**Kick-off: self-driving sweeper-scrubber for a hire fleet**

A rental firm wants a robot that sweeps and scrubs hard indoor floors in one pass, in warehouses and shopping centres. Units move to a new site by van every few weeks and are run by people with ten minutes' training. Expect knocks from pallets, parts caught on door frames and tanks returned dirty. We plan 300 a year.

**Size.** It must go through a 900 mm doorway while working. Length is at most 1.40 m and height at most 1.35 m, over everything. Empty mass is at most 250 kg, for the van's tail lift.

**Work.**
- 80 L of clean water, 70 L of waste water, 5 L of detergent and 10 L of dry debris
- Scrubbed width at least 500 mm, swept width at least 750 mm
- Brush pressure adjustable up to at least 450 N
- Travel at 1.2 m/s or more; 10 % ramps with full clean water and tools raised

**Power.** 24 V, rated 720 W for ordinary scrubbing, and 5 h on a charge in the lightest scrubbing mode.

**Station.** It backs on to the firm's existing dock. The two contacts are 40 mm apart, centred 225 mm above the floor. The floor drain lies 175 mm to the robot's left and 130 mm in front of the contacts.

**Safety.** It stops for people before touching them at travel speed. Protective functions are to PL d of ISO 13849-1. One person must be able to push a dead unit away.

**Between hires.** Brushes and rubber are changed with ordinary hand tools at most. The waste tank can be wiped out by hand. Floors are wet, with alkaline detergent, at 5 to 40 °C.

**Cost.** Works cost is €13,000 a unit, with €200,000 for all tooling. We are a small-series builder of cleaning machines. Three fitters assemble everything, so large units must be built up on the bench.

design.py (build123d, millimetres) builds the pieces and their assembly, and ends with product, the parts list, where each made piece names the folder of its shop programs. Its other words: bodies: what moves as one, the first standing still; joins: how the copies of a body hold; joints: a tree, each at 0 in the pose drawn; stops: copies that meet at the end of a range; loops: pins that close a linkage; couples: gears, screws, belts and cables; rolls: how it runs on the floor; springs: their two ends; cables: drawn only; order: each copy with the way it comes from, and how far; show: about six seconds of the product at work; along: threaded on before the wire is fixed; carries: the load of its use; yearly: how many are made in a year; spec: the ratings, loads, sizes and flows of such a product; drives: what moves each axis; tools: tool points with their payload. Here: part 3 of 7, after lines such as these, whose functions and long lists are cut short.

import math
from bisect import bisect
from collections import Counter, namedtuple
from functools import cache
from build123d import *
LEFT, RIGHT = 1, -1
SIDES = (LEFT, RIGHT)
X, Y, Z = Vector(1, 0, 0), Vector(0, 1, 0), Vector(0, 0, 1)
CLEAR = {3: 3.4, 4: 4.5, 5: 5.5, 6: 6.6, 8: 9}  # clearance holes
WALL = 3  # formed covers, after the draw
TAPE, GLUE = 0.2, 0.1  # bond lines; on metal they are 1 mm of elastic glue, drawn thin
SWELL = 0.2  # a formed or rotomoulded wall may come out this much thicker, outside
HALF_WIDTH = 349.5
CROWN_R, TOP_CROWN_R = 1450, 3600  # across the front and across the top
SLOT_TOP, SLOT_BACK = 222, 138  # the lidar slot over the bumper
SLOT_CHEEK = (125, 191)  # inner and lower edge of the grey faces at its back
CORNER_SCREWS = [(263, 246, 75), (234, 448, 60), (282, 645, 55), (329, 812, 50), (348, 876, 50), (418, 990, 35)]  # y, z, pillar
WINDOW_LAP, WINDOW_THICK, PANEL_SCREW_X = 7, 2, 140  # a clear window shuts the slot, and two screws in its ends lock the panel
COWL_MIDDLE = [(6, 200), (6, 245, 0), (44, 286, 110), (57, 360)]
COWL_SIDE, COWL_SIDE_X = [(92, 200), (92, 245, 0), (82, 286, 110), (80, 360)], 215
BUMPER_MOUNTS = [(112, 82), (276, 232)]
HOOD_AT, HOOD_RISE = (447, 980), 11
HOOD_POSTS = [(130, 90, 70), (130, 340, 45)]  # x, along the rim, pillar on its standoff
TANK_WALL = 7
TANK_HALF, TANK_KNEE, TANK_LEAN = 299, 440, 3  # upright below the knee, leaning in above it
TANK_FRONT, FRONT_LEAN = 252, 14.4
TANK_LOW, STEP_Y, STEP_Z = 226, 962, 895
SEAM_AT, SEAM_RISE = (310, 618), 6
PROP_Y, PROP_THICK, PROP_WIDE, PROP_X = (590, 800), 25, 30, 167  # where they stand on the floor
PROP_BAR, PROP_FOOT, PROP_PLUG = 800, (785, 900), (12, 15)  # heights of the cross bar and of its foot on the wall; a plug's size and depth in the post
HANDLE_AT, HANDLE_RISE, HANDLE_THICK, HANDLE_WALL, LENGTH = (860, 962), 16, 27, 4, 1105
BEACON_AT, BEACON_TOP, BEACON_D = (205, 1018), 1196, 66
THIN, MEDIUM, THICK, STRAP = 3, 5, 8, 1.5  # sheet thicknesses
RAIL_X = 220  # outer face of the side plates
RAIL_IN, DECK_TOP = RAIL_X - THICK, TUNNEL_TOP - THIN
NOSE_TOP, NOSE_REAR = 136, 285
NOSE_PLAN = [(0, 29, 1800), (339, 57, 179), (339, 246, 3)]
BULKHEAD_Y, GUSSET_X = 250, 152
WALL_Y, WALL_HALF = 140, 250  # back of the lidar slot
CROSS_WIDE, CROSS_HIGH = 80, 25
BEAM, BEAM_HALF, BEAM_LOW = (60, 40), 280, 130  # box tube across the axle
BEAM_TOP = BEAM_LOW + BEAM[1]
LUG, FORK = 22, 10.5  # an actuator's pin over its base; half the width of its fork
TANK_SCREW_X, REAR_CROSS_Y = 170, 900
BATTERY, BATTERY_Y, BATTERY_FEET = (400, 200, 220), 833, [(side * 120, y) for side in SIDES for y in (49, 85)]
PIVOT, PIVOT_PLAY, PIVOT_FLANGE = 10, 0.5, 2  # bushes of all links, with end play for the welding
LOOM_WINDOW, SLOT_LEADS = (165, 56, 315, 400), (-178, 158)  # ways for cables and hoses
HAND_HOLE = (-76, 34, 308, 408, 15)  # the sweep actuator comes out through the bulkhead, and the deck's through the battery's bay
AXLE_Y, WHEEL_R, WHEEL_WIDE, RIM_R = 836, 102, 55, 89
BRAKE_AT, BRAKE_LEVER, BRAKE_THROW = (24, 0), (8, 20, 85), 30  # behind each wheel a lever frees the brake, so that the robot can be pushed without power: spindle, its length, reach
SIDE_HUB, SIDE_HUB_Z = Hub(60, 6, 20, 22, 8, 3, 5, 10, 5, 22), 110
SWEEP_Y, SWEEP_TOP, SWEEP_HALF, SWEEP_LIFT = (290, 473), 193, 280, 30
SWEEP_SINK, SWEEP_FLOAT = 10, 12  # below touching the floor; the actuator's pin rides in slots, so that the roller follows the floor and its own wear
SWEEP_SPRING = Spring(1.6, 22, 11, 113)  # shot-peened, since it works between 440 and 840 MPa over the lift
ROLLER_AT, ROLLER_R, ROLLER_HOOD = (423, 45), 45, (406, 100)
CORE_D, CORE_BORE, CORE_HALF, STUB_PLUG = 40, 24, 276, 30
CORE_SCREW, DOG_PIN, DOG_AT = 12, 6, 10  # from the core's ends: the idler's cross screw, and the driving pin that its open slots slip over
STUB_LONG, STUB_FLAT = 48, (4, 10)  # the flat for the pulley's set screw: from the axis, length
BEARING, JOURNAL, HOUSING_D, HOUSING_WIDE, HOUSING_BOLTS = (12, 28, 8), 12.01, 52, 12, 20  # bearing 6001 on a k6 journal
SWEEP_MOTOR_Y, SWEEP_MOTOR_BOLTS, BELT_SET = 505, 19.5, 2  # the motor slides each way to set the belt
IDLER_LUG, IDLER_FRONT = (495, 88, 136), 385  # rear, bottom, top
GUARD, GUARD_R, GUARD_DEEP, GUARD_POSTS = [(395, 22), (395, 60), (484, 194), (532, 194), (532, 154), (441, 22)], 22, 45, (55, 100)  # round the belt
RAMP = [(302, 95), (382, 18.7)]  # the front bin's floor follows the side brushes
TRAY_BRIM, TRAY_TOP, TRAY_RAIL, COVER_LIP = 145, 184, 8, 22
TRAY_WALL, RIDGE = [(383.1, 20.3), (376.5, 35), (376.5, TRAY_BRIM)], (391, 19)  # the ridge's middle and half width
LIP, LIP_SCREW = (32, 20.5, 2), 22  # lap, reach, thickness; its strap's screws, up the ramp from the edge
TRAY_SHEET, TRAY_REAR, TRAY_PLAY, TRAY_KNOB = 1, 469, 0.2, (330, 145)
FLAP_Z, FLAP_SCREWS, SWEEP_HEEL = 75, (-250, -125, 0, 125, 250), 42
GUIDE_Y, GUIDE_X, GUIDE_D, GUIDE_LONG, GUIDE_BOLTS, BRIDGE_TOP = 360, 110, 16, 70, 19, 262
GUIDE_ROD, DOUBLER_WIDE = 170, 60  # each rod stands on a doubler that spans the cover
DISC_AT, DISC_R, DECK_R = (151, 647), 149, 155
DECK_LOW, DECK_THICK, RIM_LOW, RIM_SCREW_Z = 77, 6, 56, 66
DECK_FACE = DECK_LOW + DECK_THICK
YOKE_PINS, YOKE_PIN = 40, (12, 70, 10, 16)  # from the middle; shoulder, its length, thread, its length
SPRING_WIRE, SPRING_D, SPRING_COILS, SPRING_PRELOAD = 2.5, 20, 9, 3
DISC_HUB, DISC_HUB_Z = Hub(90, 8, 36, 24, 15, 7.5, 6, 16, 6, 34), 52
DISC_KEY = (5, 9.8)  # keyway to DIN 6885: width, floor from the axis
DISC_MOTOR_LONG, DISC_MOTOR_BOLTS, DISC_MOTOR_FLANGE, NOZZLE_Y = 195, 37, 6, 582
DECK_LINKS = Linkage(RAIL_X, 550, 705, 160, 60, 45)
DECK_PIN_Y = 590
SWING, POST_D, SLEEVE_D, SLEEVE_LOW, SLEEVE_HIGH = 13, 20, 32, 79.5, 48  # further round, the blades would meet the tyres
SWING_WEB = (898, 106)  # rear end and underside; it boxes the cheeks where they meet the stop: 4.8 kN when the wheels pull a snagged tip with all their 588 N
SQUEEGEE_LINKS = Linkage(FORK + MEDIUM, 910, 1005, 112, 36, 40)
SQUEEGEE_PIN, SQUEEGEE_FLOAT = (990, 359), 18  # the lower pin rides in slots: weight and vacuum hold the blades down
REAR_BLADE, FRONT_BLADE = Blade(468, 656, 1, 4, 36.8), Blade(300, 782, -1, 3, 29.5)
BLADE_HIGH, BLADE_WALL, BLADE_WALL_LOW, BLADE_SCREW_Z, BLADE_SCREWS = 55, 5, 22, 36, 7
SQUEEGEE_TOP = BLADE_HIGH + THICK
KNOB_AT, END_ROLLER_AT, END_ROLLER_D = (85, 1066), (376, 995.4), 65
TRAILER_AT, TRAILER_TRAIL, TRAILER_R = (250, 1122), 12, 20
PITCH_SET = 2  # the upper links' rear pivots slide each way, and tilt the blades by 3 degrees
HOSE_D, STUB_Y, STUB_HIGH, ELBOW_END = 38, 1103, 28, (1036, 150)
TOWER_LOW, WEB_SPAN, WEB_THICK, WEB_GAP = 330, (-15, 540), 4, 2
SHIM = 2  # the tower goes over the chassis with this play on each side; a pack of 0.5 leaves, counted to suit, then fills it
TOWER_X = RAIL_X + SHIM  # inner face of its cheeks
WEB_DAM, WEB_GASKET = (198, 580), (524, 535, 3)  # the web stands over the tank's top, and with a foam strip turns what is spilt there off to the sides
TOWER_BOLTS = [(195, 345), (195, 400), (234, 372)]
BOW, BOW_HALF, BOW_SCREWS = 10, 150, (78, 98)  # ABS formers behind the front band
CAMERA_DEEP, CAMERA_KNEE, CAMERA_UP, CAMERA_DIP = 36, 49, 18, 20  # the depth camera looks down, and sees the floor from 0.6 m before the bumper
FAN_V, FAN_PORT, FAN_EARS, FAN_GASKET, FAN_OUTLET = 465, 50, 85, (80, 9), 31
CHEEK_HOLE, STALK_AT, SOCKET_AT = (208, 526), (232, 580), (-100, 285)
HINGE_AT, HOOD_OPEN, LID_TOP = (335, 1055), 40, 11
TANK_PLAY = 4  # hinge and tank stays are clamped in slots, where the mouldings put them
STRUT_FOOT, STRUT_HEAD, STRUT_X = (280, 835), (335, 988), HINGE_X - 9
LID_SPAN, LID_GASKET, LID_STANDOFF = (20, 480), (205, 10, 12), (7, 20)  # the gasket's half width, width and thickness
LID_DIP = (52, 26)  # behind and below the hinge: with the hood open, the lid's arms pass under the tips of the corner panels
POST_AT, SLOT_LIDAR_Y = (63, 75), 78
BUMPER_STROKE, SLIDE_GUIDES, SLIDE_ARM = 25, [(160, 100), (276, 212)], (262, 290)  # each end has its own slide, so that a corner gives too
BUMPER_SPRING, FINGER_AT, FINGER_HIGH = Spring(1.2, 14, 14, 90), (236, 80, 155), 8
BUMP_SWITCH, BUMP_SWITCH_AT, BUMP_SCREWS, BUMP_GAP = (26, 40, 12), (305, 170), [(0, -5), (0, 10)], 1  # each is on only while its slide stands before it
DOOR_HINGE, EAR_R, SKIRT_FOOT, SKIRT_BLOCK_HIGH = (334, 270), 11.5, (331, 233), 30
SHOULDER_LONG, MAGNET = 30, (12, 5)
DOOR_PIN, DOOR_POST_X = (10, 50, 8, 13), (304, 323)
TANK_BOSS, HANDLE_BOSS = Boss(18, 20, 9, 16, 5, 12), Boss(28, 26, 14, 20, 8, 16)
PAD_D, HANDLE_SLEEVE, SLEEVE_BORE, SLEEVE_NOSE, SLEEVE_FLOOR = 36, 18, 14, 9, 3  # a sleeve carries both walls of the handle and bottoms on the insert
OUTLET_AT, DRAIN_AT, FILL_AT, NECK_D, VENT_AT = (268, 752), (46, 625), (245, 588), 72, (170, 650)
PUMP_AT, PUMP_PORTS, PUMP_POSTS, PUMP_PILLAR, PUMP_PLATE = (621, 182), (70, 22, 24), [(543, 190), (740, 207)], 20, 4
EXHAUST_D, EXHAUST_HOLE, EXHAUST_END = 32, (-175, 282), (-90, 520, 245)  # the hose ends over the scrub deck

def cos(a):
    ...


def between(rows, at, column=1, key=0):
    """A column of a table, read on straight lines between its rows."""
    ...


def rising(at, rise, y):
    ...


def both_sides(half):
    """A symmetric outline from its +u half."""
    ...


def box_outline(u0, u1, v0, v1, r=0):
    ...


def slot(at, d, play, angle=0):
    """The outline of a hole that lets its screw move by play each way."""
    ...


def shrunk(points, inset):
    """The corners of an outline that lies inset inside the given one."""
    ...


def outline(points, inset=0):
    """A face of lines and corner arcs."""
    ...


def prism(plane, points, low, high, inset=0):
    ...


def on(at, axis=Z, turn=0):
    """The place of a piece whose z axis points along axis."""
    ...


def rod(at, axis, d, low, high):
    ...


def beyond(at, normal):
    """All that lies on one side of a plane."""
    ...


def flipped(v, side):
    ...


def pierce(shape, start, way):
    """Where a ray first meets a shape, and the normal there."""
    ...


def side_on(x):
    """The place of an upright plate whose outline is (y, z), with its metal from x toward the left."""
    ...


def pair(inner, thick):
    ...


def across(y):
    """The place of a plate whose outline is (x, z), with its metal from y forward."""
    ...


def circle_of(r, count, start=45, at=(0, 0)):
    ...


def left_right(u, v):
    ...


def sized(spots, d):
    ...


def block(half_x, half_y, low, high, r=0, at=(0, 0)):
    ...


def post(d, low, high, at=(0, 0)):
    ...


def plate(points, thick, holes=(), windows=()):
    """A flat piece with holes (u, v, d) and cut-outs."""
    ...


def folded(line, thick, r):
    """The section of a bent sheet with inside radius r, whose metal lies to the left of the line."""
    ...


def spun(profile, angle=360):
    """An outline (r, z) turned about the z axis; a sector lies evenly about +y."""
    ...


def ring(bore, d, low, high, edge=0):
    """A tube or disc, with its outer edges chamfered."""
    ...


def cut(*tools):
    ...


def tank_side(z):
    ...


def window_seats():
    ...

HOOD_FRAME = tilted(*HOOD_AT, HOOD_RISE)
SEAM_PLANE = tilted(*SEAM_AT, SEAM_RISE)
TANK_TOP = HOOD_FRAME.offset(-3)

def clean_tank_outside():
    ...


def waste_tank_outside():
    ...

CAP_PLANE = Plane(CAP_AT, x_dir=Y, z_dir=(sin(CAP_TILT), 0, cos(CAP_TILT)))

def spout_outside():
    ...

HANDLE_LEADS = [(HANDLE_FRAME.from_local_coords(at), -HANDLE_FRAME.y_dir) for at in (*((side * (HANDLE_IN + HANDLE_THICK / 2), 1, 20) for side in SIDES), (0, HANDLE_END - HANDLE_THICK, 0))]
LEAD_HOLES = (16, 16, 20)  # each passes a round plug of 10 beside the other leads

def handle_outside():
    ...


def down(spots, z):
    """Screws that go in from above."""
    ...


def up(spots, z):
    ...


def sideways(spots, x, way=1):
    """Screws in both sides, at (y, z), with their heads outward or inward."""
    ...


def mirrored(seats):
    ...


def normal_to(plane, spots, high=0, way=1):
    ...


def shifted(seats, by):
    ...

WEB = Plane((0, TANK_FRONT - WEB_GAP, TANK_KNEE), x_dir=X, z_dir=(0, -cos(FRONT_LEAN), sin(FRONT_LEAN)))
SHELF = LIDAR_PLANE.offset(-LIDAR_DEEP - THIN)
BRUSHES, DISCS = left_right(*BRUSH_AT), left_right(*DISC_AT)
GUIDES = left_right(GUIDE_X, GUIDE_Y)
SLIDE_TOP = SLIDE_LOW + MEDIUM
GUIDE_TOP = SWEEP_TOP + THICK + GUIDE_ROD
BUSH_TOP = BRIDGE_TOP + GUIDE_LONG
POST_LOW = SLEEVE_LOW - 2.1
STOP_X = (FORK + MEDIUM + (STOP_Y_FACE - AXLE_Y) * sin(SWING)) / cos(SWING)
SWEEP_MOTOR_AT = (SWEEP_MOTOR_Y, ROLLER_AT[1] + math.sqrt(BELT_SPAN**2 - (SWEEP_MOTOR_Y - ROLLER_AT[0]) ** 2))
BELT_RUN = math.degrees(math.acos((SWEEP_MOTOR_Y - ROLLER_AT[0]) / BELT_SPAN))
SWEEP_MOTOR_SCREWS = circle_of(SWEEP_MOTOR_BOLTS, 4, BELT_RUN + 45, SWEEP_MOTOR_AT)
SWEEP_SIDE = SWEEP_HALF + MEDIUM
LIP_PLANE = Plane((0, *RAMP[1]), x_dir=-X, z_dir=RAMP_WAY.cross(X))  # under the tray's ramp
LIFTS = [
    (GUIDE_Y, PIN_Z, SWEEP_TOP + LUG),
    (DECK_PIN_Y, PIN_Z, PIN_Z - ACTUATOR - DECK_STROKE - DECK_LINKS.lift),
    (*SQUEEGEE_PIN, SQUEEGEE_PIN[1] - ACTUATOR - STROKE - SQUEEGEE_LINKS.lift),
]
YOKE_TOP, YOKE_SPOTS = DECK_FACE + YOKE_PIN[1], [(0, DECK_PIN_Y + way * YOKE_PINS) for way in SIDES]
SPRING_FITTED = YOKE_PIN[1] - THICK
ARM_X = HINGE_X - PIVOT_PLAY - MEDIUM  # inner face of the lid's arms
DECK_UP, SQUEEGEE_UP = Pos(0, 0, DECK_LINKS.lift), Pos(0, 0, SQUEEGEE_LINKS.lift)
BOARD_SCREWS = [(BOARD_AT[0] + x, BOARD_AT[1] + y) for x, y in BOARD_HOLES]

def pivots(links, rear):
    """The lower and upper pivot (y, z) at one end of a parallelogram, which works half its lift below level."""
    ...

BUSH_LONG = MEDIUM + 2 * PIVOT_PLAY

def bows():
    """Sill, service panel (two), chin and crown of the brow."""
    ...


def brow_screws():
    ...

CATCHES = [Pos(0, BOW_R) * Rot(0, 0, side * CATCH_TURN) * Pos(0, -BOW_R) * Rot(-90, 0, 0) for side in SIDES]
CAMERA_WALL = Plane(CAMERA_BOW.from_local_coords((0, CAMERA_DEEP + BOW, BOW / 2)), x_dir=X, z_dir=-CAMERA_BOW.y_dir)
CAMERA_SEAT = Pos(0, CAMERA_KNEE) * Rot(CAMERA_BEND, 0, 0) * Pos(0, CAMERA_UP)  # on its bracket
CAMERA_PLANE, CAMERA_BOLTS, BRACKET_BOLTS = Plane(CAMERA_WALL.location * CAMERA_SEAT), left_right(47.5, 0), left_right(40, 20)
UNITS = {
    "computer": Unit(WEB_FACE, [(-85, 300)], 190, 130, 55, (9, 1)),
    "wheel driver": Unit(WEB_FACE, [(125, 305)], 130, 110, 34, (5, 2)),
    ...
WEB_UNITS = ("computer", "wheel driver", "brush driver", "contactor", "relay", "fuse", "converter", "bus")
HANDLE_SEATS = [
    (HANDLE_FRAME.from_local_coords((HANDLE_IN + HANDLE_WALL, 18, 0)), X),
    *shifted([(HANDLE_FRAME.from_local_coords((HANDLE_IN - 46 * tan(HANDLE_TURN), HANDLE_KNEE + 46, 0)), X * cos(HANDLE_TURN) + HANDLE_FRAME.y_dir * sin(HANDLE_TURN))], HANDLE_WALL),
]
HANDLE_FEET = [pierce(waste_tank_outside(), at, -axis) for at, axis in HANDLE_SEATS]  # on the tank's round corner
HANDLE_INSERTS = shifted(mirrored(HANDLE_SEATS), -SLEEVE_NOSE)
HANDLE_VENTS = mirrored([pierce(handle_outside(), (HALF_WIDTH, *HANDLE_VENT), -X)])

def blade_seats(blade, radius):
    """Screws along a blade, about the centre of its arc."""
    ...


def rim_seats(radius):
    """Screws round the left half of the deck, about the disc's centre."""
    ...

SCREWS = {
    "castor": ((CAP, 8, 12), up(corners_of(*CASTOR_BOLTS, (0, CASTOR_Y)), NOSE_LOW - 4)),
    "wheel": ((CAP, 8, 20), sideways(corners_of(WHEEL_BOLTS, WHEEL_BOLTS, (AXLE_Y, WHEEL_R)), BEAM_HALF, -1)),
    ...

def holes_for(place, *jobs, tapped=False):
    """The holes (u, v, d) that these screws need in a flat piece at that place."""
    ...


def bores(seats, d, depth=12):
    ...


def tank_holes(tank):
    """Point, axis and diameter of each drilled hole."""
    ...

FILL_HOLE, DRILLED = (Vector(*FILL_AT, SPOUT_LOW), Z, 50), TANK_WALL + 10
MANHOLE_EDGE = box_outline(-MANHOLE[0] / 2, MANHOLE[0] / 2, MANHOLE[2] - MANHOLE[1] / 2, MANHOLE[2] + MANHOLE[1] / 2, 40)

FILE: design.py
NECK_EDGE = box_outline(-NECK_D / 2, NECK_D / 2, -NECK_D / 2, NECK_D / 2, NECK_D / 2)
# A rotomoulding: its outside, wall, holes (point, axis, d, depth) and routed openings (plane, outline)
Moulding = namedtuple("Moulding", "outside wall holes openings")


def clean_tank():
    return Moulding(clean_tank_outside(), TANK_WALL, [(*hole, DRILLED) for hole in (*tank_holes("clean"), FILL_HOLE)], [])


def prop_plane(y):
    """The middle plane of a frame, which stands square on the waste tank's floor."""
    return Plane(Vector(0, y, rising(SEAM_AT, SEAM_RISE, y)) + SEAM_PLANE.z_dir * TANK_WALL, x_dir=X, z_dir=-SEAM_PLANE.y_dir).offset(PROP_THICK / 2)


def prop_high(y):
    """From the floor to the roof, at a frame's front face."""
    return (-TANK_TOP.to_local_coords(prop_plane(y).offset(PROP_THICK / 2).origin).Z - TANK_WALL) / cos(HOOD_RISE - SEAM_RISE)


PLUG_SEATS = [(prop_plane(y).from_local_coords((side * PROP_X, v, 0)), SEAM_PLANE.z_dir * way) for y in PROP_Y for side in SIDES for v, way in ((-TANK_WALL, -1), (prop_high(y) + TANK_WALL, 1))]


def waste_tank():
    holes = [*tank_holes("waste"), *((*seat, HANDLE_BOSS.d) for seat in HANDLE_INSERTS), *((*seat, PROP_PLUG[0]) for seat in PLUG_SEATS)]
    return Moulding(waste_tank_outside(), TANK_WALL, [(*hole, DRILLED) for hole in holes], [(TANK_TOP, MANHOLE_EDGE)])


def spout():
    return Moulding(spout_outside(), HANDLE_WALL, [(FILL_HOLE[0], -Z, FILL_HOLE[2], 6)], [(CAP_PLANE, NECK_EDGE)])


BEACON_FOOT = pierce(handle_outside(), (*BEACON_AT, BEACON_TOP), -Z)[0]


def handle():
    seats, outer, deep = mirrored(HANDLE_SEATS), HANDLE_THICK - HANDLE_WALL, HANDLE_WALL + 2
    holes = [*((*seat, HANDLE_SLEEVE, deep) for seat in shifted(seats, outer)), *((*seat, HANDLE_BOSS.insert_d, deep) for seat in seats), *((*seat, 3.2, deep) for seat in HANDLE_VENTS)]
    leads = [(*seat, d, deep + 1) for seat, d in zip(HANDLE_LEADS, LEAD_HOLES)]
    return Moulding(handle_outside(), HANDLE_WALL, [*holes, *leads, (BEACON_FOOT, Z, 12, 62)], [])


def moulded(m):
    with BuildPart() as tank:
        add(m.outside)
        cut(m.outside.solid().offset_3d([], -m.wall))
        cut([rod(at, axis, d, -depth, 3) for at, axis, d, depth in m.holes], [prism(plane, edge, -m.wall - 1, 1) for plane, edge in m.openings])
    return tank.part


def make_clean_tank():
    return moulded(clean_tank())


def make_waste_tank():
    return moulded(waste_tank())


def make_spout():
    return moulded(spout())


def make_handle():
    return moulded(handle())


def pad_place(k, side=LEFT):
    """Where a pad lies against the handle, with z toward the tank and x down its slope."""
    (at, axis), normal = (flipped(v, side) for v in HANDLE_SEATS[k]), flipped(HANDLE_FEET[k][1], side)
    return Plane(at - axis * HANDLE_WALL, x_dir=normal - axis * normal.dot(axis), z_dir=-axis)


def handle_pad(k):
    """A wedge that lies round the boss and fills the gap between handle and tank"""
    (foot, normal), place = HANDLE_FEET[k], pad_place(k)
    with BuildPart() as pad:
        add(ring(HANDLE_BOSS.d + 0.6, PAD_D, 0, 20))
        cut(beyond(place.to_local_coords(foot + normal * SWELL), place.to_local_coords(place.origin - normal)))
    return pad.part


def make_front_handle_pad():
    return handle_pad(0)


def make_rear_handle_pad():
    return handle_pad(1)


def make_handle_sleeve():
    nose, r, top, bore = HANDLE_BOSS.insert_d / 2 - 0.15, HANDLE_SLEEVE / 2 - 0.15, HANDLE_THICK - HANDLE_WALL - 0.5, CLEAR[8] / 2
    with BuildPart() as sleeve:
        add(spun([(bore, -SLEEVE_NOSE), (nose - 0.3, -SLEEVE_NOSE), (nose, 0.3 - SLEEVE_NOSE), (nose, SWELL), (r, SWELL), (r, top), (SLEEVE_BORE / 2, top), (SLEEVE_BORE / 2, SLEEVE_FLOOR), (bore, SLEEVE_FLOOR)]))
    return sleeve.part


def tank_prop(y):
    """Half a frame, which passes the manhole; its foot stands 1 from the wall, which the vacuum draws on to it"""
    plane, high, (d, deep) = prop_plane(y), prop_high(y), PROP_PLUG
    bar, *foot = ((z - plane.origin.Z) / cos(SEAM_RISE) for z in (PROP_BAR, *PROP_FOOT))
    low, top = (tank_side(z) - TANK_WALL / cos(TANK_LEAN) - 1 for z in PROP_FOOT)
    inner, outer, upper = PROP_X - PROP_WIDE / 2, PROP_X + PROP_WIDE / 2, bar + PROP_WIDE
    edge = [(0, bar), (inner, bar, 12), (inner, 0), (outer, 0), (outer, bar, 12), (low - 35, bar, 12), (low - 20, foot[0], 6), (low, foot[0], 3), (top, foot[1], 3), (top - 15, foot[1], 6)]
    edge += [(top - 35, upper, 12), (outer, upper, 12), (outer, high), (inner, high), (inner, upper, 12), (0, upper)]
    with BuildPart() as frame:
        add(prism(Plane.XY, edge, -PROP_THICK / 2, PROP_THICK / 2))
        cut([on((PROP_X, v, 0), Y * way) * spun([(0, -deep - 1 - 0.3 * d), (d / 2, -deep - 1), (d / 2, 1), (0, 1)]) for v, way in ((0, -1), (high, 1))])
    return frame.part


def make_front_baffle():
    return tank_prop(PROP_Y[0])


def make_rear_baffle():
    return tank_prop(PROP_Y[1])


def baffle_places(y):
    return [prop_plane(y).location * Rot(0, turn, 0) for turn in (0, 180)]


# ======== Chassis
def make_nose_plate():
    y, edge = DOOR_HINGE[1] - EAR_R, HALF_WIDTH - WALL - 0.02
    ear = [(316, NOSE_PLAN[-1][1], 4), (316, y, 4), (edge, y, EAR_R), (edge, NOSE_REAR, 3)]  # the door shuts against its ear
    holes = [*holes_for(Pos(), "castor", "bump switch", "bumper slide", tapped=True), *holes_for(Pos(), "side motor", "slot lidar", "slot post", "skirt foot")]
    holes += [*sized(BRUSHES, 25.5), *sized(left_right(*DOOR_HINGE), DOOR_PIN[2])]
    stud_ways = [slot((u, v + BUMPER_STROKE / 2), 9, BUMPER_STROKE / 2, 90) for mount in BUMPER_MOUNTS for u, v in left_right(*mount)]
    return plate(both_sides([*NOSE_PLAN, *ear]), THICK, holes, stud_ways)


def make_bumper_slide():
    """It carries one end of the bumper; its slots run on two bushes and end the stroke, and its tab stands before the switch."""
    (inner, outer), (front, rear) = SLIDE_ARM, BUMPER_MOUNTS
    tip, tab, back = BUMP_SWITCH_AT[0] + BUMP_SWITCH[0] / 2, BUMP_SWITCH_AT[1] + BUMP_SWITCH[1] / 2 + BUMP_GAP, WALL_Y - BUMPER_STROKE - 2
    edge = [(front[0] - 14, front[1] - 20, 8), (inner - 10, front[1] - 20, 20), (outer, back - 10, 20), (outer, tab, 0.5), (tip, tab, 2), (tip, tab + 14, 4), (outer, tab + 14, 4)]
    edge += [(outer, rear[1] + 12, 8), (inner, rear[1] + 12, 8), (inner, back, 6), (front[0] - 14, back, 8)]
    return plate(edge, MEDIUM, sized(BUMPER_MOUNTS, 5), [slot((x, y - BUMPER_STROKE / 2), PIVOT + 0.3, BUMPER_STROKE / 2 - 0.15, 90) for x, y in SLIDE_GUIDES])


def make_spring_finger():
    """The spring sits on its finger, which passes through the slot wall."""
    (_, y, z), half, tip = FINGER_AT, FINGER_HIGH / 2, WALL_Y + THIN + 5
    return plate([(y - 14, SLIDE_TOP), (y, SLIDE_TOP), (y, z - half), (tip, z - half, 3), (tip, z + half, 3), (y, z + half), (y, z + FINGER_HIGH, 1), (y - 7, z + FINGER_HIGH, 3)], MEDIUM)


def make_bumper_spring():
    with BuildPart() as spring:
        add(ring(BUMPER_SPRING.outer - 2 * BUMPER_SPRING.wire, BUMPER_SPRING.outer, 0, WALL_Y - FINGER_AT[1]))
    return spring.part


def make_side_plate():
    lug, stop = DECK_LINKS.front, SWEEP_TOP + SWEEP_LIFT
    sweep_arch = [(NOSE_REAR, NOSE_TOP), (NOSE_REAR, stop, 6), (SWEEP_Y[1], stop, 6), (SWEEP_Y[1] + 12, stop + 4, 6), (lug - 14, stop + 4, 6)]  # higher over the motor
    deck_arch = [(lug - 14, 146, 10), (lug + 14, 146, 10), (lug + 14, 268, 14), (726, 268, 14), (726, BEAM_TOP, 4)]
    edge = [(222, NOSE_TOP), *sweep_arch, *deck_arch, (955, BEAM_TOP, 20), (955, DECK_TOP, 4), (180, DECK_TOP, 4), (180, 326, 10), (222, 284, 20)]
    holes = [*holes_for(side_on(0), "tower", "deck front", tapped=True), *sized([CORNER_SCREWS[0][:2], *PUMP_POSTS], 5)]
    return plate(edge, THICK, holes, [box_outline(765, 905, 225, 365, 25)])


def make_pump_plate():
    (y, z), half, ((front, _), (rear, high)) = PUMP_AT, UNITS["solution pump"].long / 2, PUMP_POSTS
    edge = [(front - 8, z - half, 6), (y + 78, z - half, 6), (y + 90, high - 12, 10), (rear + 9, high - 9, 6), (rear + 9, high + 9, 6), (y + 78, high + 9, 10), (y + 40, z + half, 10), (front - 8, z + half, 6)]
    return plate(edge, PUMP_PLATE, [*holes_for(side_on(0), "solution pump", tapped=True), *holes_for(side_on(0), "pump plate")])


def loom_window(x=0):
    return box_outline(x - LOOM_WINDOW[1] / 2, x + LOOM_WINDOW[1] / 2, *LOOM_WINDOW[2:], 14)


def make_bulkhead():
    windows = [*(loom_window(side * LOOM_WINDOW[0]) for side in SIDES), box_outline(*HAND_HOLE)]
    return plate(box_outline(-RAIL_IN, RAIL_IN, NOSE_TOP, DECK_TOP), MEDIUM, [*holes_for(across(0), "dosing pump", "valve", tapped=True), (*EXHAUST_HOLE, EXHAUST_D + 12)], windows)


def make_gusset():
    return plate([(WALL_Y + THIN, NOSE_TOP), (BULKHEAD_Y, NOSE_TOP), (BULKHEAD_Y, 300), (235, 300, 6), (WALL_Y + THIN, SLOT_TOP - 2)], THIN)

def make_slot_wall():
    return plate(box_outline(-WALL_HALF, WALL_HALF, NOSE_TOP + 4, SLOT_TOP, 3), THIN, [(*SLOT_LEADS, 25), *sized(left_right(*FINGER_AT[::2]), 11)])


def make_cross_member():
    half = CROSS_WIDE / 2
    with BuildPart() as channel:
        add(prism(Plane.YZ, folded([(half, -CROSS_HIGH), (half, 0), (-half, 0), (-half, -CROSS_HIGH)], THIN, THIN), -RAIL_IN, RAIL_IN))
        cut(bores(down(left_right(GUIDE_X, 0), 0), 48), bores(down(left_right(TANK_SCREW_X, 0), 0), CLEAR[5]))
    return channel.part


def make_tank_floor():
    return plate(box_outline(-RAIL_X, RAIL_X, TANK_FRONT + 10, STEP_Y - 10, 10), THIN, holes_for(Pos(), "clean tank"))


def make_guide_bridge():
    front, rear = GUIDE_Y - 35, GUIDE_Y + 50
    edge = both_sides([(25, GUIDE_Y + 24, 10), (25, front, 4), (RAIL_IN, front), (RAIL_IN, rear)])
    return plate(edge, THICK, [*holes_for(Pos(), "guide", tapped=True), *sized(GUIDES, GUIDE_D + 2)])


LUG_EDGE = [(-13, 0), (13, 0), (13, LUG + 13, 13), (-13, LUG + 13, 13)]


def make_lug():
    return plate(LUG_EDGE, MEDIUM, [(0, LUG, CLEAR[6])])


def lug_places():
    """Under two cross members, on the deck's yoke, and under the yoke as its stop."""
    hanging = [(FORK, y, DECK_TOP - THIN, 180) for y in (GUIDE_Y, DECK_PIN_Y)]
    rows = [*hanging, (FORK, DECK_PIN_Y, YOKE_TOP + DECK_LINKS.lift, 0)]
    stop = DECK_UP * side_on(-MEDIUM / 2) * Pos(DECK_PIN_Y, YOKE_TOP - THICK) * Rot(0, 0, 180)
    return [*(side * Pos(y, z) * Rot(0, 0, turn) for x, y, z, turn in rows for side in pair(x, MEDIUM)), stop]


def make_swing_stop():
    return plate(both_sides([(STOP_X, BEAM_LOW + 4, 4), (STOP_X, 96, 3), (STOP_X + 22, 96, 6), (STOP_X + 40, BEAM_TOP - 6, 6)]), THICK)


def make_axle_beam():
    section = box_outline(-BEAM[0] / 2, BEAM[0] / 2, -BEAM[1] / 2, BEAM[1] / 2, 4)
    with BuildPart() as beam:
        add(prism(Plane.YZ, section, -BEAM_HALF, BEAM_HALF))
        cut(prism(Plane.YZ, section, -BEAM_HALF, BEAM_HALF, THIN))
        cut(post(POST_D + 0.2, -BEAM[1], BEAM[1]), bores(up(left_right(120, 0), -BEAM[1] / 2), 7))  # swing post and vents
    return beam.part


def make_motor_plate():
    holes = [*holes_for(side_on(0), "wheel"), (AXLE_Y, WHEEL_R, 16), (AXLE_Y + BRAKE_AT[0], WHEEL_R, BRAKE_LEVER[0] + 2)]
    return plate([(AXLE_Y - 38, WHEEL_R - 34, 20), (AXLE_Y + 38, WHEEL_R - 34, 20), (AXLE_Y + 38, BEAM_TOP + 8, 8), (AXLE_Y - 38, BEAM_TOP + 8, 8)], THICK, holes)


def make_battery_tray():
    front, rear = BATTERY_Y - BATTERY[1] / 2 - 2 * THIN, BATTERY_Y + BATTERY[1] / 2
    with BuildPart() as tray:
        add(prism(Plane.YZ, folded([(front, BEAM_TOP + 28), (front, BEAM_TOP), (rear, BEAM_TOP)], THIN, THIN), -RAIL_IN, RAIL_IN))
        cut(bores(SCREWS["battery"][1], CLEAR[6]), bores(up(left_right(TANK_SCREW_X, REAR_CROSS_Y), BEAM_TOP), 22))
    return tray.part


def make_swing_post():
    with BuildPart() as pin:
        add(ring(0, POST_D - 0.08, 0, BEAM_TOP - POST_LOW, 0.8))  # bare; 0.07 of play once pressing has closed the bushes
        cut(spun([(0, -1), (4, -1), (4, 22), (0, 24)]))
    return pin.part


def make_pivot_bush():
    r, flange, top = (PIVOT - 0.06) / 2, 8, BUSH_LONG + PIVOT_FLANGE
    with BuildPart() as bush:
        add(spun([(3.1, 0), (r - 0.3, 0), (r, 0.3), (r, BUSH_LONG), (flange, BUSH_LONG), (flange, top), (3.1, top)]))
    return bush.part


def link(links, wide):
    long = math.hypot(links.rear - links.front, links.lift / 2)
    return plate(box_outline(-wide / 2, long + wide / 2, -wide / 2, wide / 2, wide / 2), MEDIUM, sized([(0, 0), (long, 0)], PIVOT))


# ======== Tower and the formers of the front band
def web_point(v):
    return tuple(WEB.from_local_coords((0, v, 0)))[1:]


def make_tower_web():
    holes = [*holes_for(WEB.location, "fan", *WEB_UNITS, tapped=True), *sized(BOARD_SCREWS, 4.2), (0, FAN_V, FAN_GASKET[0] + 4)]
    edge = both_sides([*((TOWER_X, v) for v in WEB_SPAN), (WEB_DAM[0], WEB_SPAN[1], 4), (*WEB_DAM, 8)])
    return plate(edge, WEB_THICK, holes, [slot(at, d, TANK_PLAY, 90) for *at, d in holes_for(WEB.location, "tank stay")])


def make_web_gasket():  # between web and tank, squeezed by a third
    return plate(box_outline(-TOWER_X, TOWER_X, *WEB_GASKET[:2], 2), WEB_GASKET[2])


def make_tower_cheek():
    foot, head = (web_point(v) for v in WEB_SPAN)
    ear = [(head[0] + 2, 977, 3), (431, 979, 5), (431, 1002, 8), (HINGE_AT[0] + 8, HINGE_AT[1] + 13, 14), (HINGE_AT[0] - 25, HINGE_AT[1] + 8, 14)]
    edge = [(132, TOWER_LOW, 8), (foot[0], TOWER_LOW, 4), foot, head, *ear, (232, 1008, 16), (222, 850), (199, 755), (143, 455), (132, 372)]
    holes = holes_for(side_on(0), "tower", "sill", "panel bows", "brow", "strut foot", "filler")
    return plate(edge, THIN, [*holes, *sized([s[:2] for s in CORNER_SCREWS[1:]], CLEAR[5]), (*CHEEK_HOLE, 25)], [slot(HINGE_AT, CLEAR[6], TANK_PLAY, 90 + HOOD_RISE)])


def make_tower_shim():
    (front, low), (_, high), (rear, _) = TOWER_BOLTS
    return plate(box_outline(front - 13, rear + 11, low - 12, high + 12, 5), SHIM, holes_for(side_on(0), "tower"))


def make_lidar_shelf():
    return plate(both_sides([(45, -35, 10), (130, 2, 40), (TOWER_X, 2), (TOWER_X, 35)]), THIN, holes_for(SHELF.location, "top lidar"))


def bow(sag, catches=(), seats=()):
    r, end = (BOW_HALF**2 + sag**2) / (2 * sag), (BOW_SCREWS[0] - 10, BOW_SCREWS[1] + 10)
    half = [(0, sag - BOW_HALF**2 / (r - sag), r - 0.1), (BOW_HALF, sag), (TOWER_X, end[0]), (TOWER_X, end[1]), (TOWER_X - 28, end[1], 10), (BOW_HALF - 14, 46, 20)]
    with BuildPart() as former:
        add(prism(Plane.XY, both_sides(half), -BOW / 2, BOW / 2))
        cut([on(*seat) * spun([(0, -18), (1.7, -17), (1.7, 1), (0, 1)]) for seat in (*sideways([(depth, 0) for depth in BOW_SCREWS], TOWER_X), *seats)])
        for place in catches:
            cut(place * block(MAGNET[0] / 2 + 0.5, BOW, -5, 2 * MAGNET[1] + GLUE / 2))
    return former.part


def make_front_bow():
    return bow(BOW_HALF**2 / 2 / CROWN_R + GLUE / 2, CATCHES)


def make_chin_bow():
    return bow(bows()[3][1])


def make_crown_bow():
    plane, sag = bows()[4]
    return bow(sag, seats=[(plane.to_local_coords(at), plane.to_local_coords(plane.origin + axis)) for at, axis in shifted(brow_screws(), -WALL)])


def make_camera_wall():
    top, notch = CAMERA_KNEE + 14, CAMERA_KNEE - 4
    return plate(both_sides([(168, 0, 3), (168, top, 3), (64, top, 3), (64, notch, 3)]), BOW, sized(BRACKET_BOLTS, CLEAR[4]))


def panel_post_places():
    """Behind the window's screws, with z toward the camera wall and x down its slope."""
    normal = CAMERA_WALL.z_dir
    return [Plane(at, x_dir=normal - axis * normal.dot(axis), z_dir=-axis) for at, axis in shifted(window_seats(), -WINDOW_THICK - GLUE)]


def make_panel_post():
    place = panel_post_places()[0]
    with BuildPart() as stalk:
        add(post(16, 0, 60))
        cut(beyond(place.to_local_coords(CAMERA_WALL.offset(BOW + GLUE / 2).origin), place.to_local_coords(place.origin - CAMERA_WALL.z_dir)), post(6, 0, 12))
    return stalk.part


def make_camera_bracket():
    seat = Plane(CAMERA_SEAT)
    with BuildPart() as bracket:
        add(prism(Plane.YZ, folded([tuple(seat.from_local_coords((0, 11, 0)))[1:], (CAMERA_KNEE, 0), (8, 0)], THIN, THIN), -58, 58))
        cut(bores([*normal_to(seat, CAMERA_BOLTS), *down(BRACKET_BOLTS, 0)], CLEAR[4], THIN), bores(normal_to(seat, [(0, 0)]), 12, THIN))
    return bracket.part


def make_slot_roof():
    half, (middle, side) = 198, (COWL_MIDDLE[0][0], COWL_SIDE[0][0])
    nose, slope = middle + WALL + GLUE / 2, 2 * (side - middle) / COWL_SIDE_X
    sag = (side - middle + WALL * (math.hypot(1, slope) - 1)) * (half / COWL_SIDE_X) ** 2
    with BuildPart() as roof:
        with BuildSketch():
            with BuildLine():
                Bezier((-half, nose + sag), (0, nose - sag), (half, nose + sag))
                Polyline(*both_sides([(half, nose + sag), (half + 6, 100), (WALL_HALF, WALL_Y - 6), (WALL_HALF, WALL_Y + THIN)]))
            make_face()
            with Locations(*left_right(*POST_AT)):
                Circle(CLEAR[5] / 2, mode=Mode.SUBTRACT)
        extrude(amount=BOW)
    return roof.part


def make_slot_post():
    long = SLOT_TOP - NOSE_TOP
    with BuildPart() as pillar:
        add(ring(0, 14, 0, long, 0.5))
        cut(spun([(0, -1), (2.5, -1), (2.5, 13), (0, 14.3)]), spun([(0, long + 1), (2.5, long + 1), (2.5, long - 13), (0, long - 14.3)]))
    return pillar.part


def make_slot_cheek():
    half = (WALL_HALF - SLOT_CHEEK[0]) / 2
    return plate(box_outline(-half, half, SLOT_CHEEK[1], SLOT_TOP - 1, 2), WALL)


def make_post_guard():
    with BuildPart() as guard:
        add(ring(13.9, 20, 0, 56, 1))
    return guard.part


# ======== Brush hubs
def hub(h, magnets=()):
    with BuildPart() as part:
        add(spun([(h.bore / 2, 0), (h.flange / 2, 0), (h.flange / 2, h.thick - 0.5), (h.flange / 2 - 0.5, h.thick), (h.boss / 2 + 0.4, h.thick), (h.boss / 2, h.thick + 0.4), (h.boss / 2, h.high - 0.5), (h.boss / 2 - 0.5, h.high), (h.bore / 2, h.high)]))
        cut(rod((0, 0, h.set_high), Y, h.set_screw, 0, h.boss), bores(up(circle_of(h.circle, 3, 30), 0), h.bolt), bores(up(magnets, 0), MAGNET[0] + 0.1))
    return part.part


def make_side_hub():
    return hub(SIDE_HUB)


DISC_MAGNETS = circle_of(DISC_HUB.circle, 3, -30)


def make_disc_hub():
    """The key drives it and the shaft's shoulder takes the brush's thrust; the set screw only keeps it on."""
    wide, floor = DISC_KEY
    with BuildPart() as part:
        add(hub(DISC_HUB, DISC_MAGNETS))
        cut(block(floor / 2, wide / 2, 0, DISC_HUB.high, at=(floor / 2, 0)))
    return part.part


# ======== Sweep unit and debris tray
def make_sweep_cover():
    front, rear = SWEEP_Y
    with BuildPart() as cover:
        add(prism(Plane.YZ, folded([(rear, SWEEP_HEEL), (rear, SWEEP_TOP), (front, SWEEP_TOP), (front, SWEEP_TOP - COVER_LIP)], THIN, THIN), -SWEEP_HALF, SWEEP_HALF))
        cut(bores(down(GUIDES, SWEEP_TOP), 16), bores(SCREWS["sweep flap"][1], CLEAR[5]))
    return cover.part


def make_rod_doubler():
    return plate(box_outline(-DOUBLER_WIDE / 2, DOUBLER_WIDE / 2, SWEEP_Y[0] + 10 - GUIDE_Y, SWEEP_Y[1] - 10 - GUIDE_Y, 8), THICK, [(0, 0, CLEAR[8])])


def make_sweep_lug():
    return plate(LUG_EDGE, MEDIUM, windows=[slot((0, LUG - SWEEP_FLOAT / 2), CLEAR[6], (SWEEP_FLOAT + 6 - CLEAR[6]) / 2, 90)])


def make_sweep_spring():
    with BuildPart() as spring:
        add(ring(SWEEP_SPRING.outer - 2 * SWEEP_SPRING.wire, SWEEP_SPRING.outer, 0, GUIDE_TOP - BUSH_TOP))
    return spring.part


def make_tray_rail():
    with BuildPart() as rail:
        Box(2 * SWEEP_HALF, TRAY_RAIL, TRAY_RAIL)
    return rail.part


def make_roller_hood():
    return plate(box_outline(-SWEEP_HALF, SWEEP_HALF, ROLLER_HOOD[0], SWEEP_Y[1] - THIN), THIN)


def sweep_end_foot():
    """The lower edge of both end plates, with the slot for the roller's stub."""
    (y, z), rear = ROLLER_AT, SWEEP_Y[1]
    return [(y - 26, 20, 8), (y - 10, 20, 2), (y - 10, z + 10, 10), (y + 10, z + 10, 10), (y + 10, 20, 2), (y + 26, 20, 8), (rear, 38, 6)]


def make_idler_lug():
    return plate(box_outline(SWEEP_Y[1], *IDLER_LUG), MEDIUM, holes_for(side_on(0), "idler end", tapped=True))


def make_idler_end():
    """With the tray out, two thumb screws free it; the roller slips off its driving pin and comes with it through the left door."""
    (rear, low, high), wall, top = IDLER_LUG, SWEEP_Y[1], ROLLER_HOOD[1] + THIN
    edge = [(IDLER_FRONT, top), (IDLER_FRONT, 34, 8), *sweep_end_foot(), (wall, low - 22, 10), (rear, low, 8), (rear, high, 6), (wall, high, 3), (wall, top, 2)]
    return plate(edge, MEDIUM, [*holes_for(side_on(0), "roller bearing", tapped=True), *holes_for(side_on(0), "idler end")])


def make_drive_end():
    y, z = SWEEP_MOTOR_AT
    edge = [(SWEEP_Y[0], SWEEP_TOP, 6), (SWEEP_Y[0], between(RAMP, SWEEP_Y[0]) - 2, 10), (RAMP[1][0] - 4, 20, 4), *sweep_end_foot()[1:], (y + 29, z - 14, 20), (y + 29, z + 28, 20), (SWEEP_Y[1], SWEEP_TOP)]
    slots = [slot(at, d, BELT_SET, BELT_RUN) for *at, d in ((*SWEEP_MOTOR_AT, 22.6), *sized(SWEEP_MOTOR_SCREWS, CLEAR[4]))]
    return plate(edge, MEDIUM, holes_for(side_on(0), "roller bearing", "guard", tapped=True), slots)


def make_guard_band():
    with BuildPart() as band:
        add(prism(Plane.XY, folded(GUARD, TRAY_SHEET, GUARD_R), 0, GUARD_DEEP - 0.5))
    return band.part


def make_guard_plate():
    edge = [(*p, GUARD_R if p[1] > GUARD[0][1] else 0) for p in GUARD]
    return plate(shrunk(edge, -2 * TRAY_SHEET), STRAP, holes_for(side_on(0), "guard"))


def make_guard_skid():
    """It shuts the guard underneath, up to the bearing's housing, and rides over what lies on the floor"""
    outer, inner, (y, z) = -SWEEP_SIDE - GUARD_DEEP, -SWEEP_SIDE - 0.5, ROLLER_AT
    half, step, front, rear = math.sqrt((HOUSING_D / 2) ** 2 - (z - GUARD[0][1]) ** 2) + 0.5, inner - HOUSING_WIDE, GUARD[0][0] - TRAY_SHEET, GUARD[-1][0]
    return plate([(outer, front), (inner, front), (inner, y - half), (step, y - half), (step, y + half), (inner, y + half), (inner, rear), (outer, rear)], THIN)


def make_sweep_flap():
    return plate(box_outline(-SWEEP_HALF, SWEEP_HALF, 4, FLAP_Z + 9, 2), THIN, holes_for(across(0), "sweep flap"))


def make_flap_strap():
    return plate(box_outline(-SWEEP_HALF + 4, SWEEP_HALF - 4, FLAP_Z - 9, FLAP_Z + 9, 3), STRAP, holes_for(across(0), "sweep flap"))


def make_bearing_housing():
    _, seat, wide = BEARING
    with BuildPart() as housing:
        add(ring(0, HOUSING_D, 0, HOUSING_WIDE, 0.5))
        cut(spun([(0, -1), (seat / 2 + 0.5, -1), (seat / 2 + 0.5, 0), (seat / 2, 0.5), (seat / 2, wide), (11, wide), (11, HOUSING_WIDE), (0, HOUSING_WIDE)]))
        cut(bores(up(circle_of(HOUSING_BOLTS, 2, 0), 0), CLEAR[4], HOUSING_WIDE))
    return housing.part


def stub(tip, cross_hole, deep):
    """A roller's journal, from the end of the core outward; tip is its outline beyond the bearing."""
    plug, shoulder = (CORE_BORE - 0.1) / 2, SWEEP_SIDE - CORE_HALF
    with BuildPart() as part:
        add(spun([(0, -STUB_PLUG), (plug - 3, -STUB_PLUG), (plug, 8 - STUB_PLUG), (plug, 0), (8, 0), (8, shoulder), (JOURNAL / 2, shoulder), *tip]))
        cut(rod((0, 0, -deep), Y, cross_hole, -plug, plug))
    return part.part


def make_idler_stub():
    return stub([(JOURNAL / 2, 19), (JOURNAL / 2 - 1, 20), (0, 20)], 5, CORE_SCREW)


def drive_stub_blank():
    return stub([(JOURNAL / 2, 26), (4.99, 27), (4.99, STUB_LONG - 0.5), (4.49, STUB_LONG), (0, STUB_LONG)], DOG_PIN, DOG_AT)


def make_drive_stub():
    face, long = STUB_FLAT
    with BuildPart() as part:
        add(drive_stub_blank())
        cut(block(face, face, STUB_LONG - long, STUB_LONG, at=(2 * face, 0)))
    return part.part


TRAY_FLOOR, TRAY_X = ROLLER_HOOD[1] + THIN + TRAY_PLAY, (-SWEEP_HALF + 3, SWEEP_SIDE)
RAIL_TOP = SWEEP_TOP - COVER_LIP + TRAY_RAIL


def tray_sheet(line):
    with BuildPart() as sheet:
        add(prism(Plane.YZ, folded(line, TRAY_SHEET, 1.5), *TRAY_X))
    return sheet.part


def make_tray_ramp():
    """Its top edge hangs on the rail."""
    with BuildPart() as ramp:
        add(tray_sheet([(RAMP[0][0] - TRAY_RAIL, RAIL_TOP + TRAY_PLAY), (RAMP[0][0], RAIL_TOP + TRAY_PLAY), *RAMP]))
        cut(bores(SCREWS["tray lip"][1], CLEAR[5]))
    return ramp.part


def make_tray_wall():
    return tray_sheet(TRAY_WALL)


def make_tray_ridge():
    (y, half), top = RIDGE, TRAY_TOP - TRAY_SHEET
    return tray_sheet([(y - half, top), (y, top - half), (y + half, top)])


def make_tray_lip():
    return plate(box_outline(TRAY_X[0], -TRAY_X[0], -LIP[0], LIP[1], 2), LIP[2], holes_for(LIP_PLANE.location, "tray lip"))


def make_lip_strap():
    return plate(box_outline(TRAY_X[0] + 3, -TRAY_X[0] - 3, -LIP_SCREW - 9, 9 - LIP_SCREW, 3), STRAP, holes_for(LIP_PLANE.location, "tray lip"))


def make_lip_bar():
    """Welded inside the ramp, it takes the strap's screws."""
    return plate(box_outline(TRAY_X[0] + 3, -TRAY_X[0] - 3, -LIP_SCREW - 6, 6 - LIP_SCREW), MEDIUM, holes_for(LIP_PLANE.location, "tray lip", tapped=True))


def make_tray_shelf():
    """The rear bin, which slides on the roller's hood."""
    return tray_sheet([(ROLLER_HOOD[0], TRAY_BRIM), (ROLLER_HOOD[0], TRAY_FLOOR), (TRAY_REAR, TRAY_FLOOR), (TRAY_REAR, TRAY_TOP)])


def make_tray_end():
    return plate([(RAMP[0][0], TRAY_TOP), *RAMP, *TRAY_WALL[:2], (TRAY_WALL[1][0], TRAY_FLOOR), (TRAY_REAR, TRAY_FLOOR), (TRAY_REAR, TRAY_TOP)], TRAY_SHEET)


def make_tray_front():
    front, lap = RAMP[0][0] - TRAY_RAIL, IDLER_FRONT + 8  # it laps the idler's end plate, which stops the tray
    edge = [(front, TRAY_TOP, 2), (front, between(RAMP, front)), RAMP[1], (lap, RAMP[1][1], 4), (lap, ROLLER_HOOD[1] - 8, 8), (TRAY_REAR + 2, ROLLER_HOOD[1] - 8, 4), (TRAY_REAR + 2, TRAY_TOP, 2)]
    return plate(edge, STRAP, [(*TRAY_KNOB, CLEAR[5])])


# ======== Scrub deck
def make_deck_plate():
    x, y = DISC_AT
    holes = [*holes_for(Pos(), "disc motor", tapped=True), *sized(DISCS, 40.5), *sized(left_right(x, NOZZLE_Y), 6), *sized(YOKE_SPOTS, YOKE_PIN[2] + 0.2)]
    return plate(box_outline(-x - DECK_R, x + DECK_R, y - DECK_R, y + DECK_R, DECK_R), DECK_THICK, holes)


def deck_band(r, thick, low, high, hole, access=()):
    """A strip round half of the deck, with its inner face at r."""
    start, out = 0.5 - DISC_AT[0], r + thick
    with BuildPart() as band:
        add(prism(Plane.XY, folded([(start, -out), (out, -out), (out, out), (start, out)], thick, r), low, high))
        cut(bores(rim_seats(out), hole, thick + 1), bores(access, 10, thick + 1))
    return band.part


def make_deck_rim():
    keyways = [(Vector(0, side * DECK_R, DISC_HUB_Z + DISC_HUB.set_high), Y * side) for side in SIDES]  # a key reaches the hub's set screw
    return deck_band(DECK_R - MEDIUM, MEDIUM, RIM_LOW, DECK_LOW, 5, keyways)


def make_splash_skirt():
    return deck_band(DECK_R, THIN, 3, DECK_LOW, CLEAR[5])


def make_skirt_strap():
    return deck_band(DECK_R + THIN, STRAP, RIM_SCREW_Z - 9, RIM_SCREW_Z + 9, CLEAR[5])


def deck_halves():
    return [Pos(*at) * Rot(0, 0, turn) for at, turn in zip(DISCS, (0, 180))]


def make_deck_post():
    y, top = pivots(DECK_LINKS, True)[1]
    edge = [(y - 40, DECK_FACE), (y + 14, DECK_FACE), (y + 14, top + 14, 14), (y - 14, top + 14, 14), (y - 14, 120, 30)]
    return plate(edge, MEDIUM, holes_for(side_on(0), "deck rear"))


def make_deck_yoke():
    return plate(box_outline(-22, 22, DECK_PIN_Y - YOKE_PINS - 15, DECK_PIN_Y + YOKE_PINS + 15, 15), THICK, sized(YOKE_SPOTS, YOKE_PIN[0] + 0.6))


def make_deck_spring():
    with BuildPart() as spring:
        add(ring(SPRING_D - 2 * SPRING_WIRE, SPRING_D, 0, SPRING_FITTED))
    return spring.part


def make_deck_link():
    return link(DECK_LINKS, 25)


# ======== Squeegee
def make_swing_sleeve():
    with BuildPart() as sleeve:
        add(ring(POST_D + 4, SLEEVE_D, 0, SLEEVE_HIGH, 0.5))
    return sleeve.part


def make_swing_cheek():
    (y, z), front = SQUEEGEE_PIN, AXLE_Y + math.sqrt((SLEEVE_D / 2) ** 2 - FORK**2)
    mast = [(y - 25, 168, 25), (y - 25, z - 12, 3), (y + 12, z - 12, 8), (y + 12, z + 13, 12), (y - 45, z + 13, 14), (y - 45, 167, 6)]
    edge = [(front, SLEEVE_LOW + 4), (880, SLEEVE_LOW + 4, 20), (924, 100, 10), (924, 134, 10), *mast, (899, 161, 12), (874, 124, 8), (front, 124)]
    return plate(edge, MEDIUM, [*holes_for(side_on(0), "squeegee front"), (y, z, CLEAR[6])])


def make_swing_web():
    return plate(box_outline(-FORK, FORK, AXLE_Y + SLEEVE_D / 2 - 2, SWING_WEB[0]), THICK, [(0, AXLE_Y, SLEEVE_D)])


def make_squeegee_link():
    return link(SQUEEGEE_LINKS, 22)


def make_carrier_plate():
    """Its slots are open to the rear, so that a squeegee which snags pulls out from under the knobs."""
    (x, y), r = KNOB_AT, CLEAR[8] / 2
    notch = [(x + r, y + 14, 2), (x + r, y - r, r), (x - r, y - r, r), (x - r, y + 14, 2)]
    return plate(both_sides([(28, SQUEEGEE_PIN[0] - 15, 8), (x + 18, y - 16, 12), (x + 18, y + 14, 8), *notch]), MEDIUM)


def make_carrier_cheek():
    (y, _, z), low, rear = LIFTS[2], SQUEEGEE_TOP + MEDIUM, SQUEEGEE_LINKS.rear + 13
    edge, r = [(y - 13, low), (rear, low), (rear, z - 36, 12), (y + 11, z + 12, 11), (y - 13, z + 12, 11)], CLEAR[6] / 2
    lower, upper = pivots(SQUEEGEE_LINKS, True)
    return plate(edge, MEDIUM, [(*lower, CLEAR[6])], [slot(upper, CLEAR[6], PITCH_SET), box_outline(y - r, y + r, z - SQUEEGEE_FLOAT - 3, z + 3, r)])


def make_squeegee_top():
    front, rear = FRONT_BLADE, REAR_BLADE
    with BuildPart() as top:
        with BuildSketch() as plan:
            with Locations((0, rear.centre)):
                Circle(rear.wall + rear.thick)
            with Locations((0, front.centre)):
                Circle(front.wall - front.thick, mode=Mode.SUBTRACT)
            add(outline(box_outline(-396, 396, 900, 1200)), mode=Mode.INTERSECT)
            add(outline(box_outline(-KNOB_AT[0] - 20, KNOB_AT[0] + 20, KNOB_AT[1] - 14, STUB_Y, 10)))
            for x, y in left_right(*TRAILER_AT):
                add(outline(box_outline(x - 15, x + 15, y - 70, y + 15, 12)))
            fillet([v for v in plan.vertices() if sum(e.geom_type == GeomType.CIRCLE and e.radius > 100 for e in plan.edges() if v in e.vertices()) == 1], 5)
            for u, v, d in (*sized(left_right(*KNOB_AT), 8), *sized(left_right(*END_ROLLER_AT), 10), *sized(left_right(*TRAILER_AT), 8), (0, STUB_Y, HOSE_D - 6)):
                with Locations((u, v)):
                    Circle(d / 2, mode=Mode.SUBTRACT)
        extrude(plan.sketch, THICK)
    return top.part


def blade_strip(blade, start, thick, low, high, hole, longer=0, notches=0):
    """A strip that begins start outside the wall's face, on the blade's side."""
    inner, outer = sorted(blade.wall + blade.out * r for r in (start, start + thick))
    with BuildPart() as strip:
        add(spun(box_outline(inner, outer, low, high), 2 * (blade.half + longer)))
        cut([rod(at, axis, hole, -thick - 1, thick + 1) for at, axis in blade_seats(blade, inner)])
        for k in range(notches):  # water passes under the front blade
            cut(spun(box_outline(inner - 1, outer + 1, low - 1, low + 9), 0.5).rotate(Axis.Z, blade.half * (2 * (k + 0.5) / notches - 1)))
    return strip.part


def blade_wall(blade):
    """Its upper edge is notched for the threads of the end rollers' pins."""
    with BuildPart() as wall:
        add(blade_strip(blade, -BLADE_WALL, BLADE_WALL, BLADE_WALL_LOW, BLADE_HIGH, 5))
        cut([post(11, BLADE_HIGH - 9, BLADE_HIGH + 1, (x, y - blade.centre)) for x, y in left_right(*END_ROLLER_AT)])
    return wall.part


def make_rear_wall():
    return blade_wall(REAR_BLADE)


def make_front_wall():
    return blade_wall(FRONT_BLADE)


def make_rear_blade():
    return blade_strip(REAR_BLADE, 0, REAR_BLADE.thick, 0, BLADE_HIGH, CLEAR[5], 3.2)


def make_front_blade():
    return blade_strip(FRONT_BLADE, 0, FRONT_BLADE.thick, 0, BLADE_HIGH, CLEAR[5], notches=8)


def make_rear_strap():
    return blade_strip(REAR_BLADE, REAR_BLADE.thick, STRAP, BLADE_WALL_LOW, BLADE_HIGH - 3, CLEAR[5], -0.8)


def make_front_strap():
    return blade_strip(FRONT_BLADE, FRONT_BLADE.thick, STRAP, BLADE_WALL_LOW, BLADE_HIGH - 3, CLEAR[5], -0.8)


def make_hose_stub():
    with BuildPart() as tube:
        add(ring(HOSE_D - 6, HOSE_D, 0, STUB_HIGH))
    return tube.part


def make_end_roller():
    r, top = END_ROLLER_D / 2, SHOULDER_LONG - 0.4
    with BuildPart() as roller:
        add(spun([(6.1, 0), (9, 0), (9, 4), (r - 3, 4), (r, 7), (r, top - 3), (r - 3, top), (6.1, top)]))
    return roller.part


# ======== Lid, back and small fittings
def hood_point(at):
    return tuple(HOOD_FRAME.to_local_coords(Vector(0, *at)))[1:]


def make_lid():
    (y, z), (front, rear), half, low = hood_point(HINGE_AT), LID_SPAN, ARM_X + MEDIUM, LID_TOP - MEDIUM
    u, v = hood_point(STRUT_HEAD)
    side = [(rear, -5), (rear, 23, 3), (rear - 70, 42, 60), (front + 10, 47, 60), (y + LID_DIP[0], z - LID_DIP[1], 60), (y - 10, z + 23, 13), (u - 15, v - 10, 10), (-58, 26, 14), (front, 23, 3), (front, -5)]
    with BuildPart() as lid:
        add(prism(Plane.XZ, folded([(-half, 130), (-half, low), (half, low), (half, 130)], MEDIUM, 7.5), -rear, 130))
        add(prism(Plane.YZ, side, -half, half), mode=Mode.INTERSECT)
        cut(rod((0, y, z), X, PIVOT, -half, half), rod((0, u, v), X, 6, 0, half))
        cut(bores(down([at for x, along, _ in HOOD_POSTS for at in left_right(x, along)], LID_TOP), LID_STANDOFF[0]))
    return lid.part


def make_lid_gasket():  # close to the tank's walls, so that the lid carries the vacuum, which squeezes the foam by a quarter
    half, wide, thick = LID_GASKET
    edge = box_outline(-half, half, LID_SPAN[0] + 2, LID_SPAN[1] - 2, 30)
    return plate(edge, thick, windows=[shrunk(edge, wide)])


def make_fan_gasket():  # between the fan's face and the tank, squeezed by a third
    with BuildPart() as gasket:
        add(ring(FAN_PORT + 6, FAN_GASKET[0], 0, FAN_GASKET[1]))
    return gasket.part
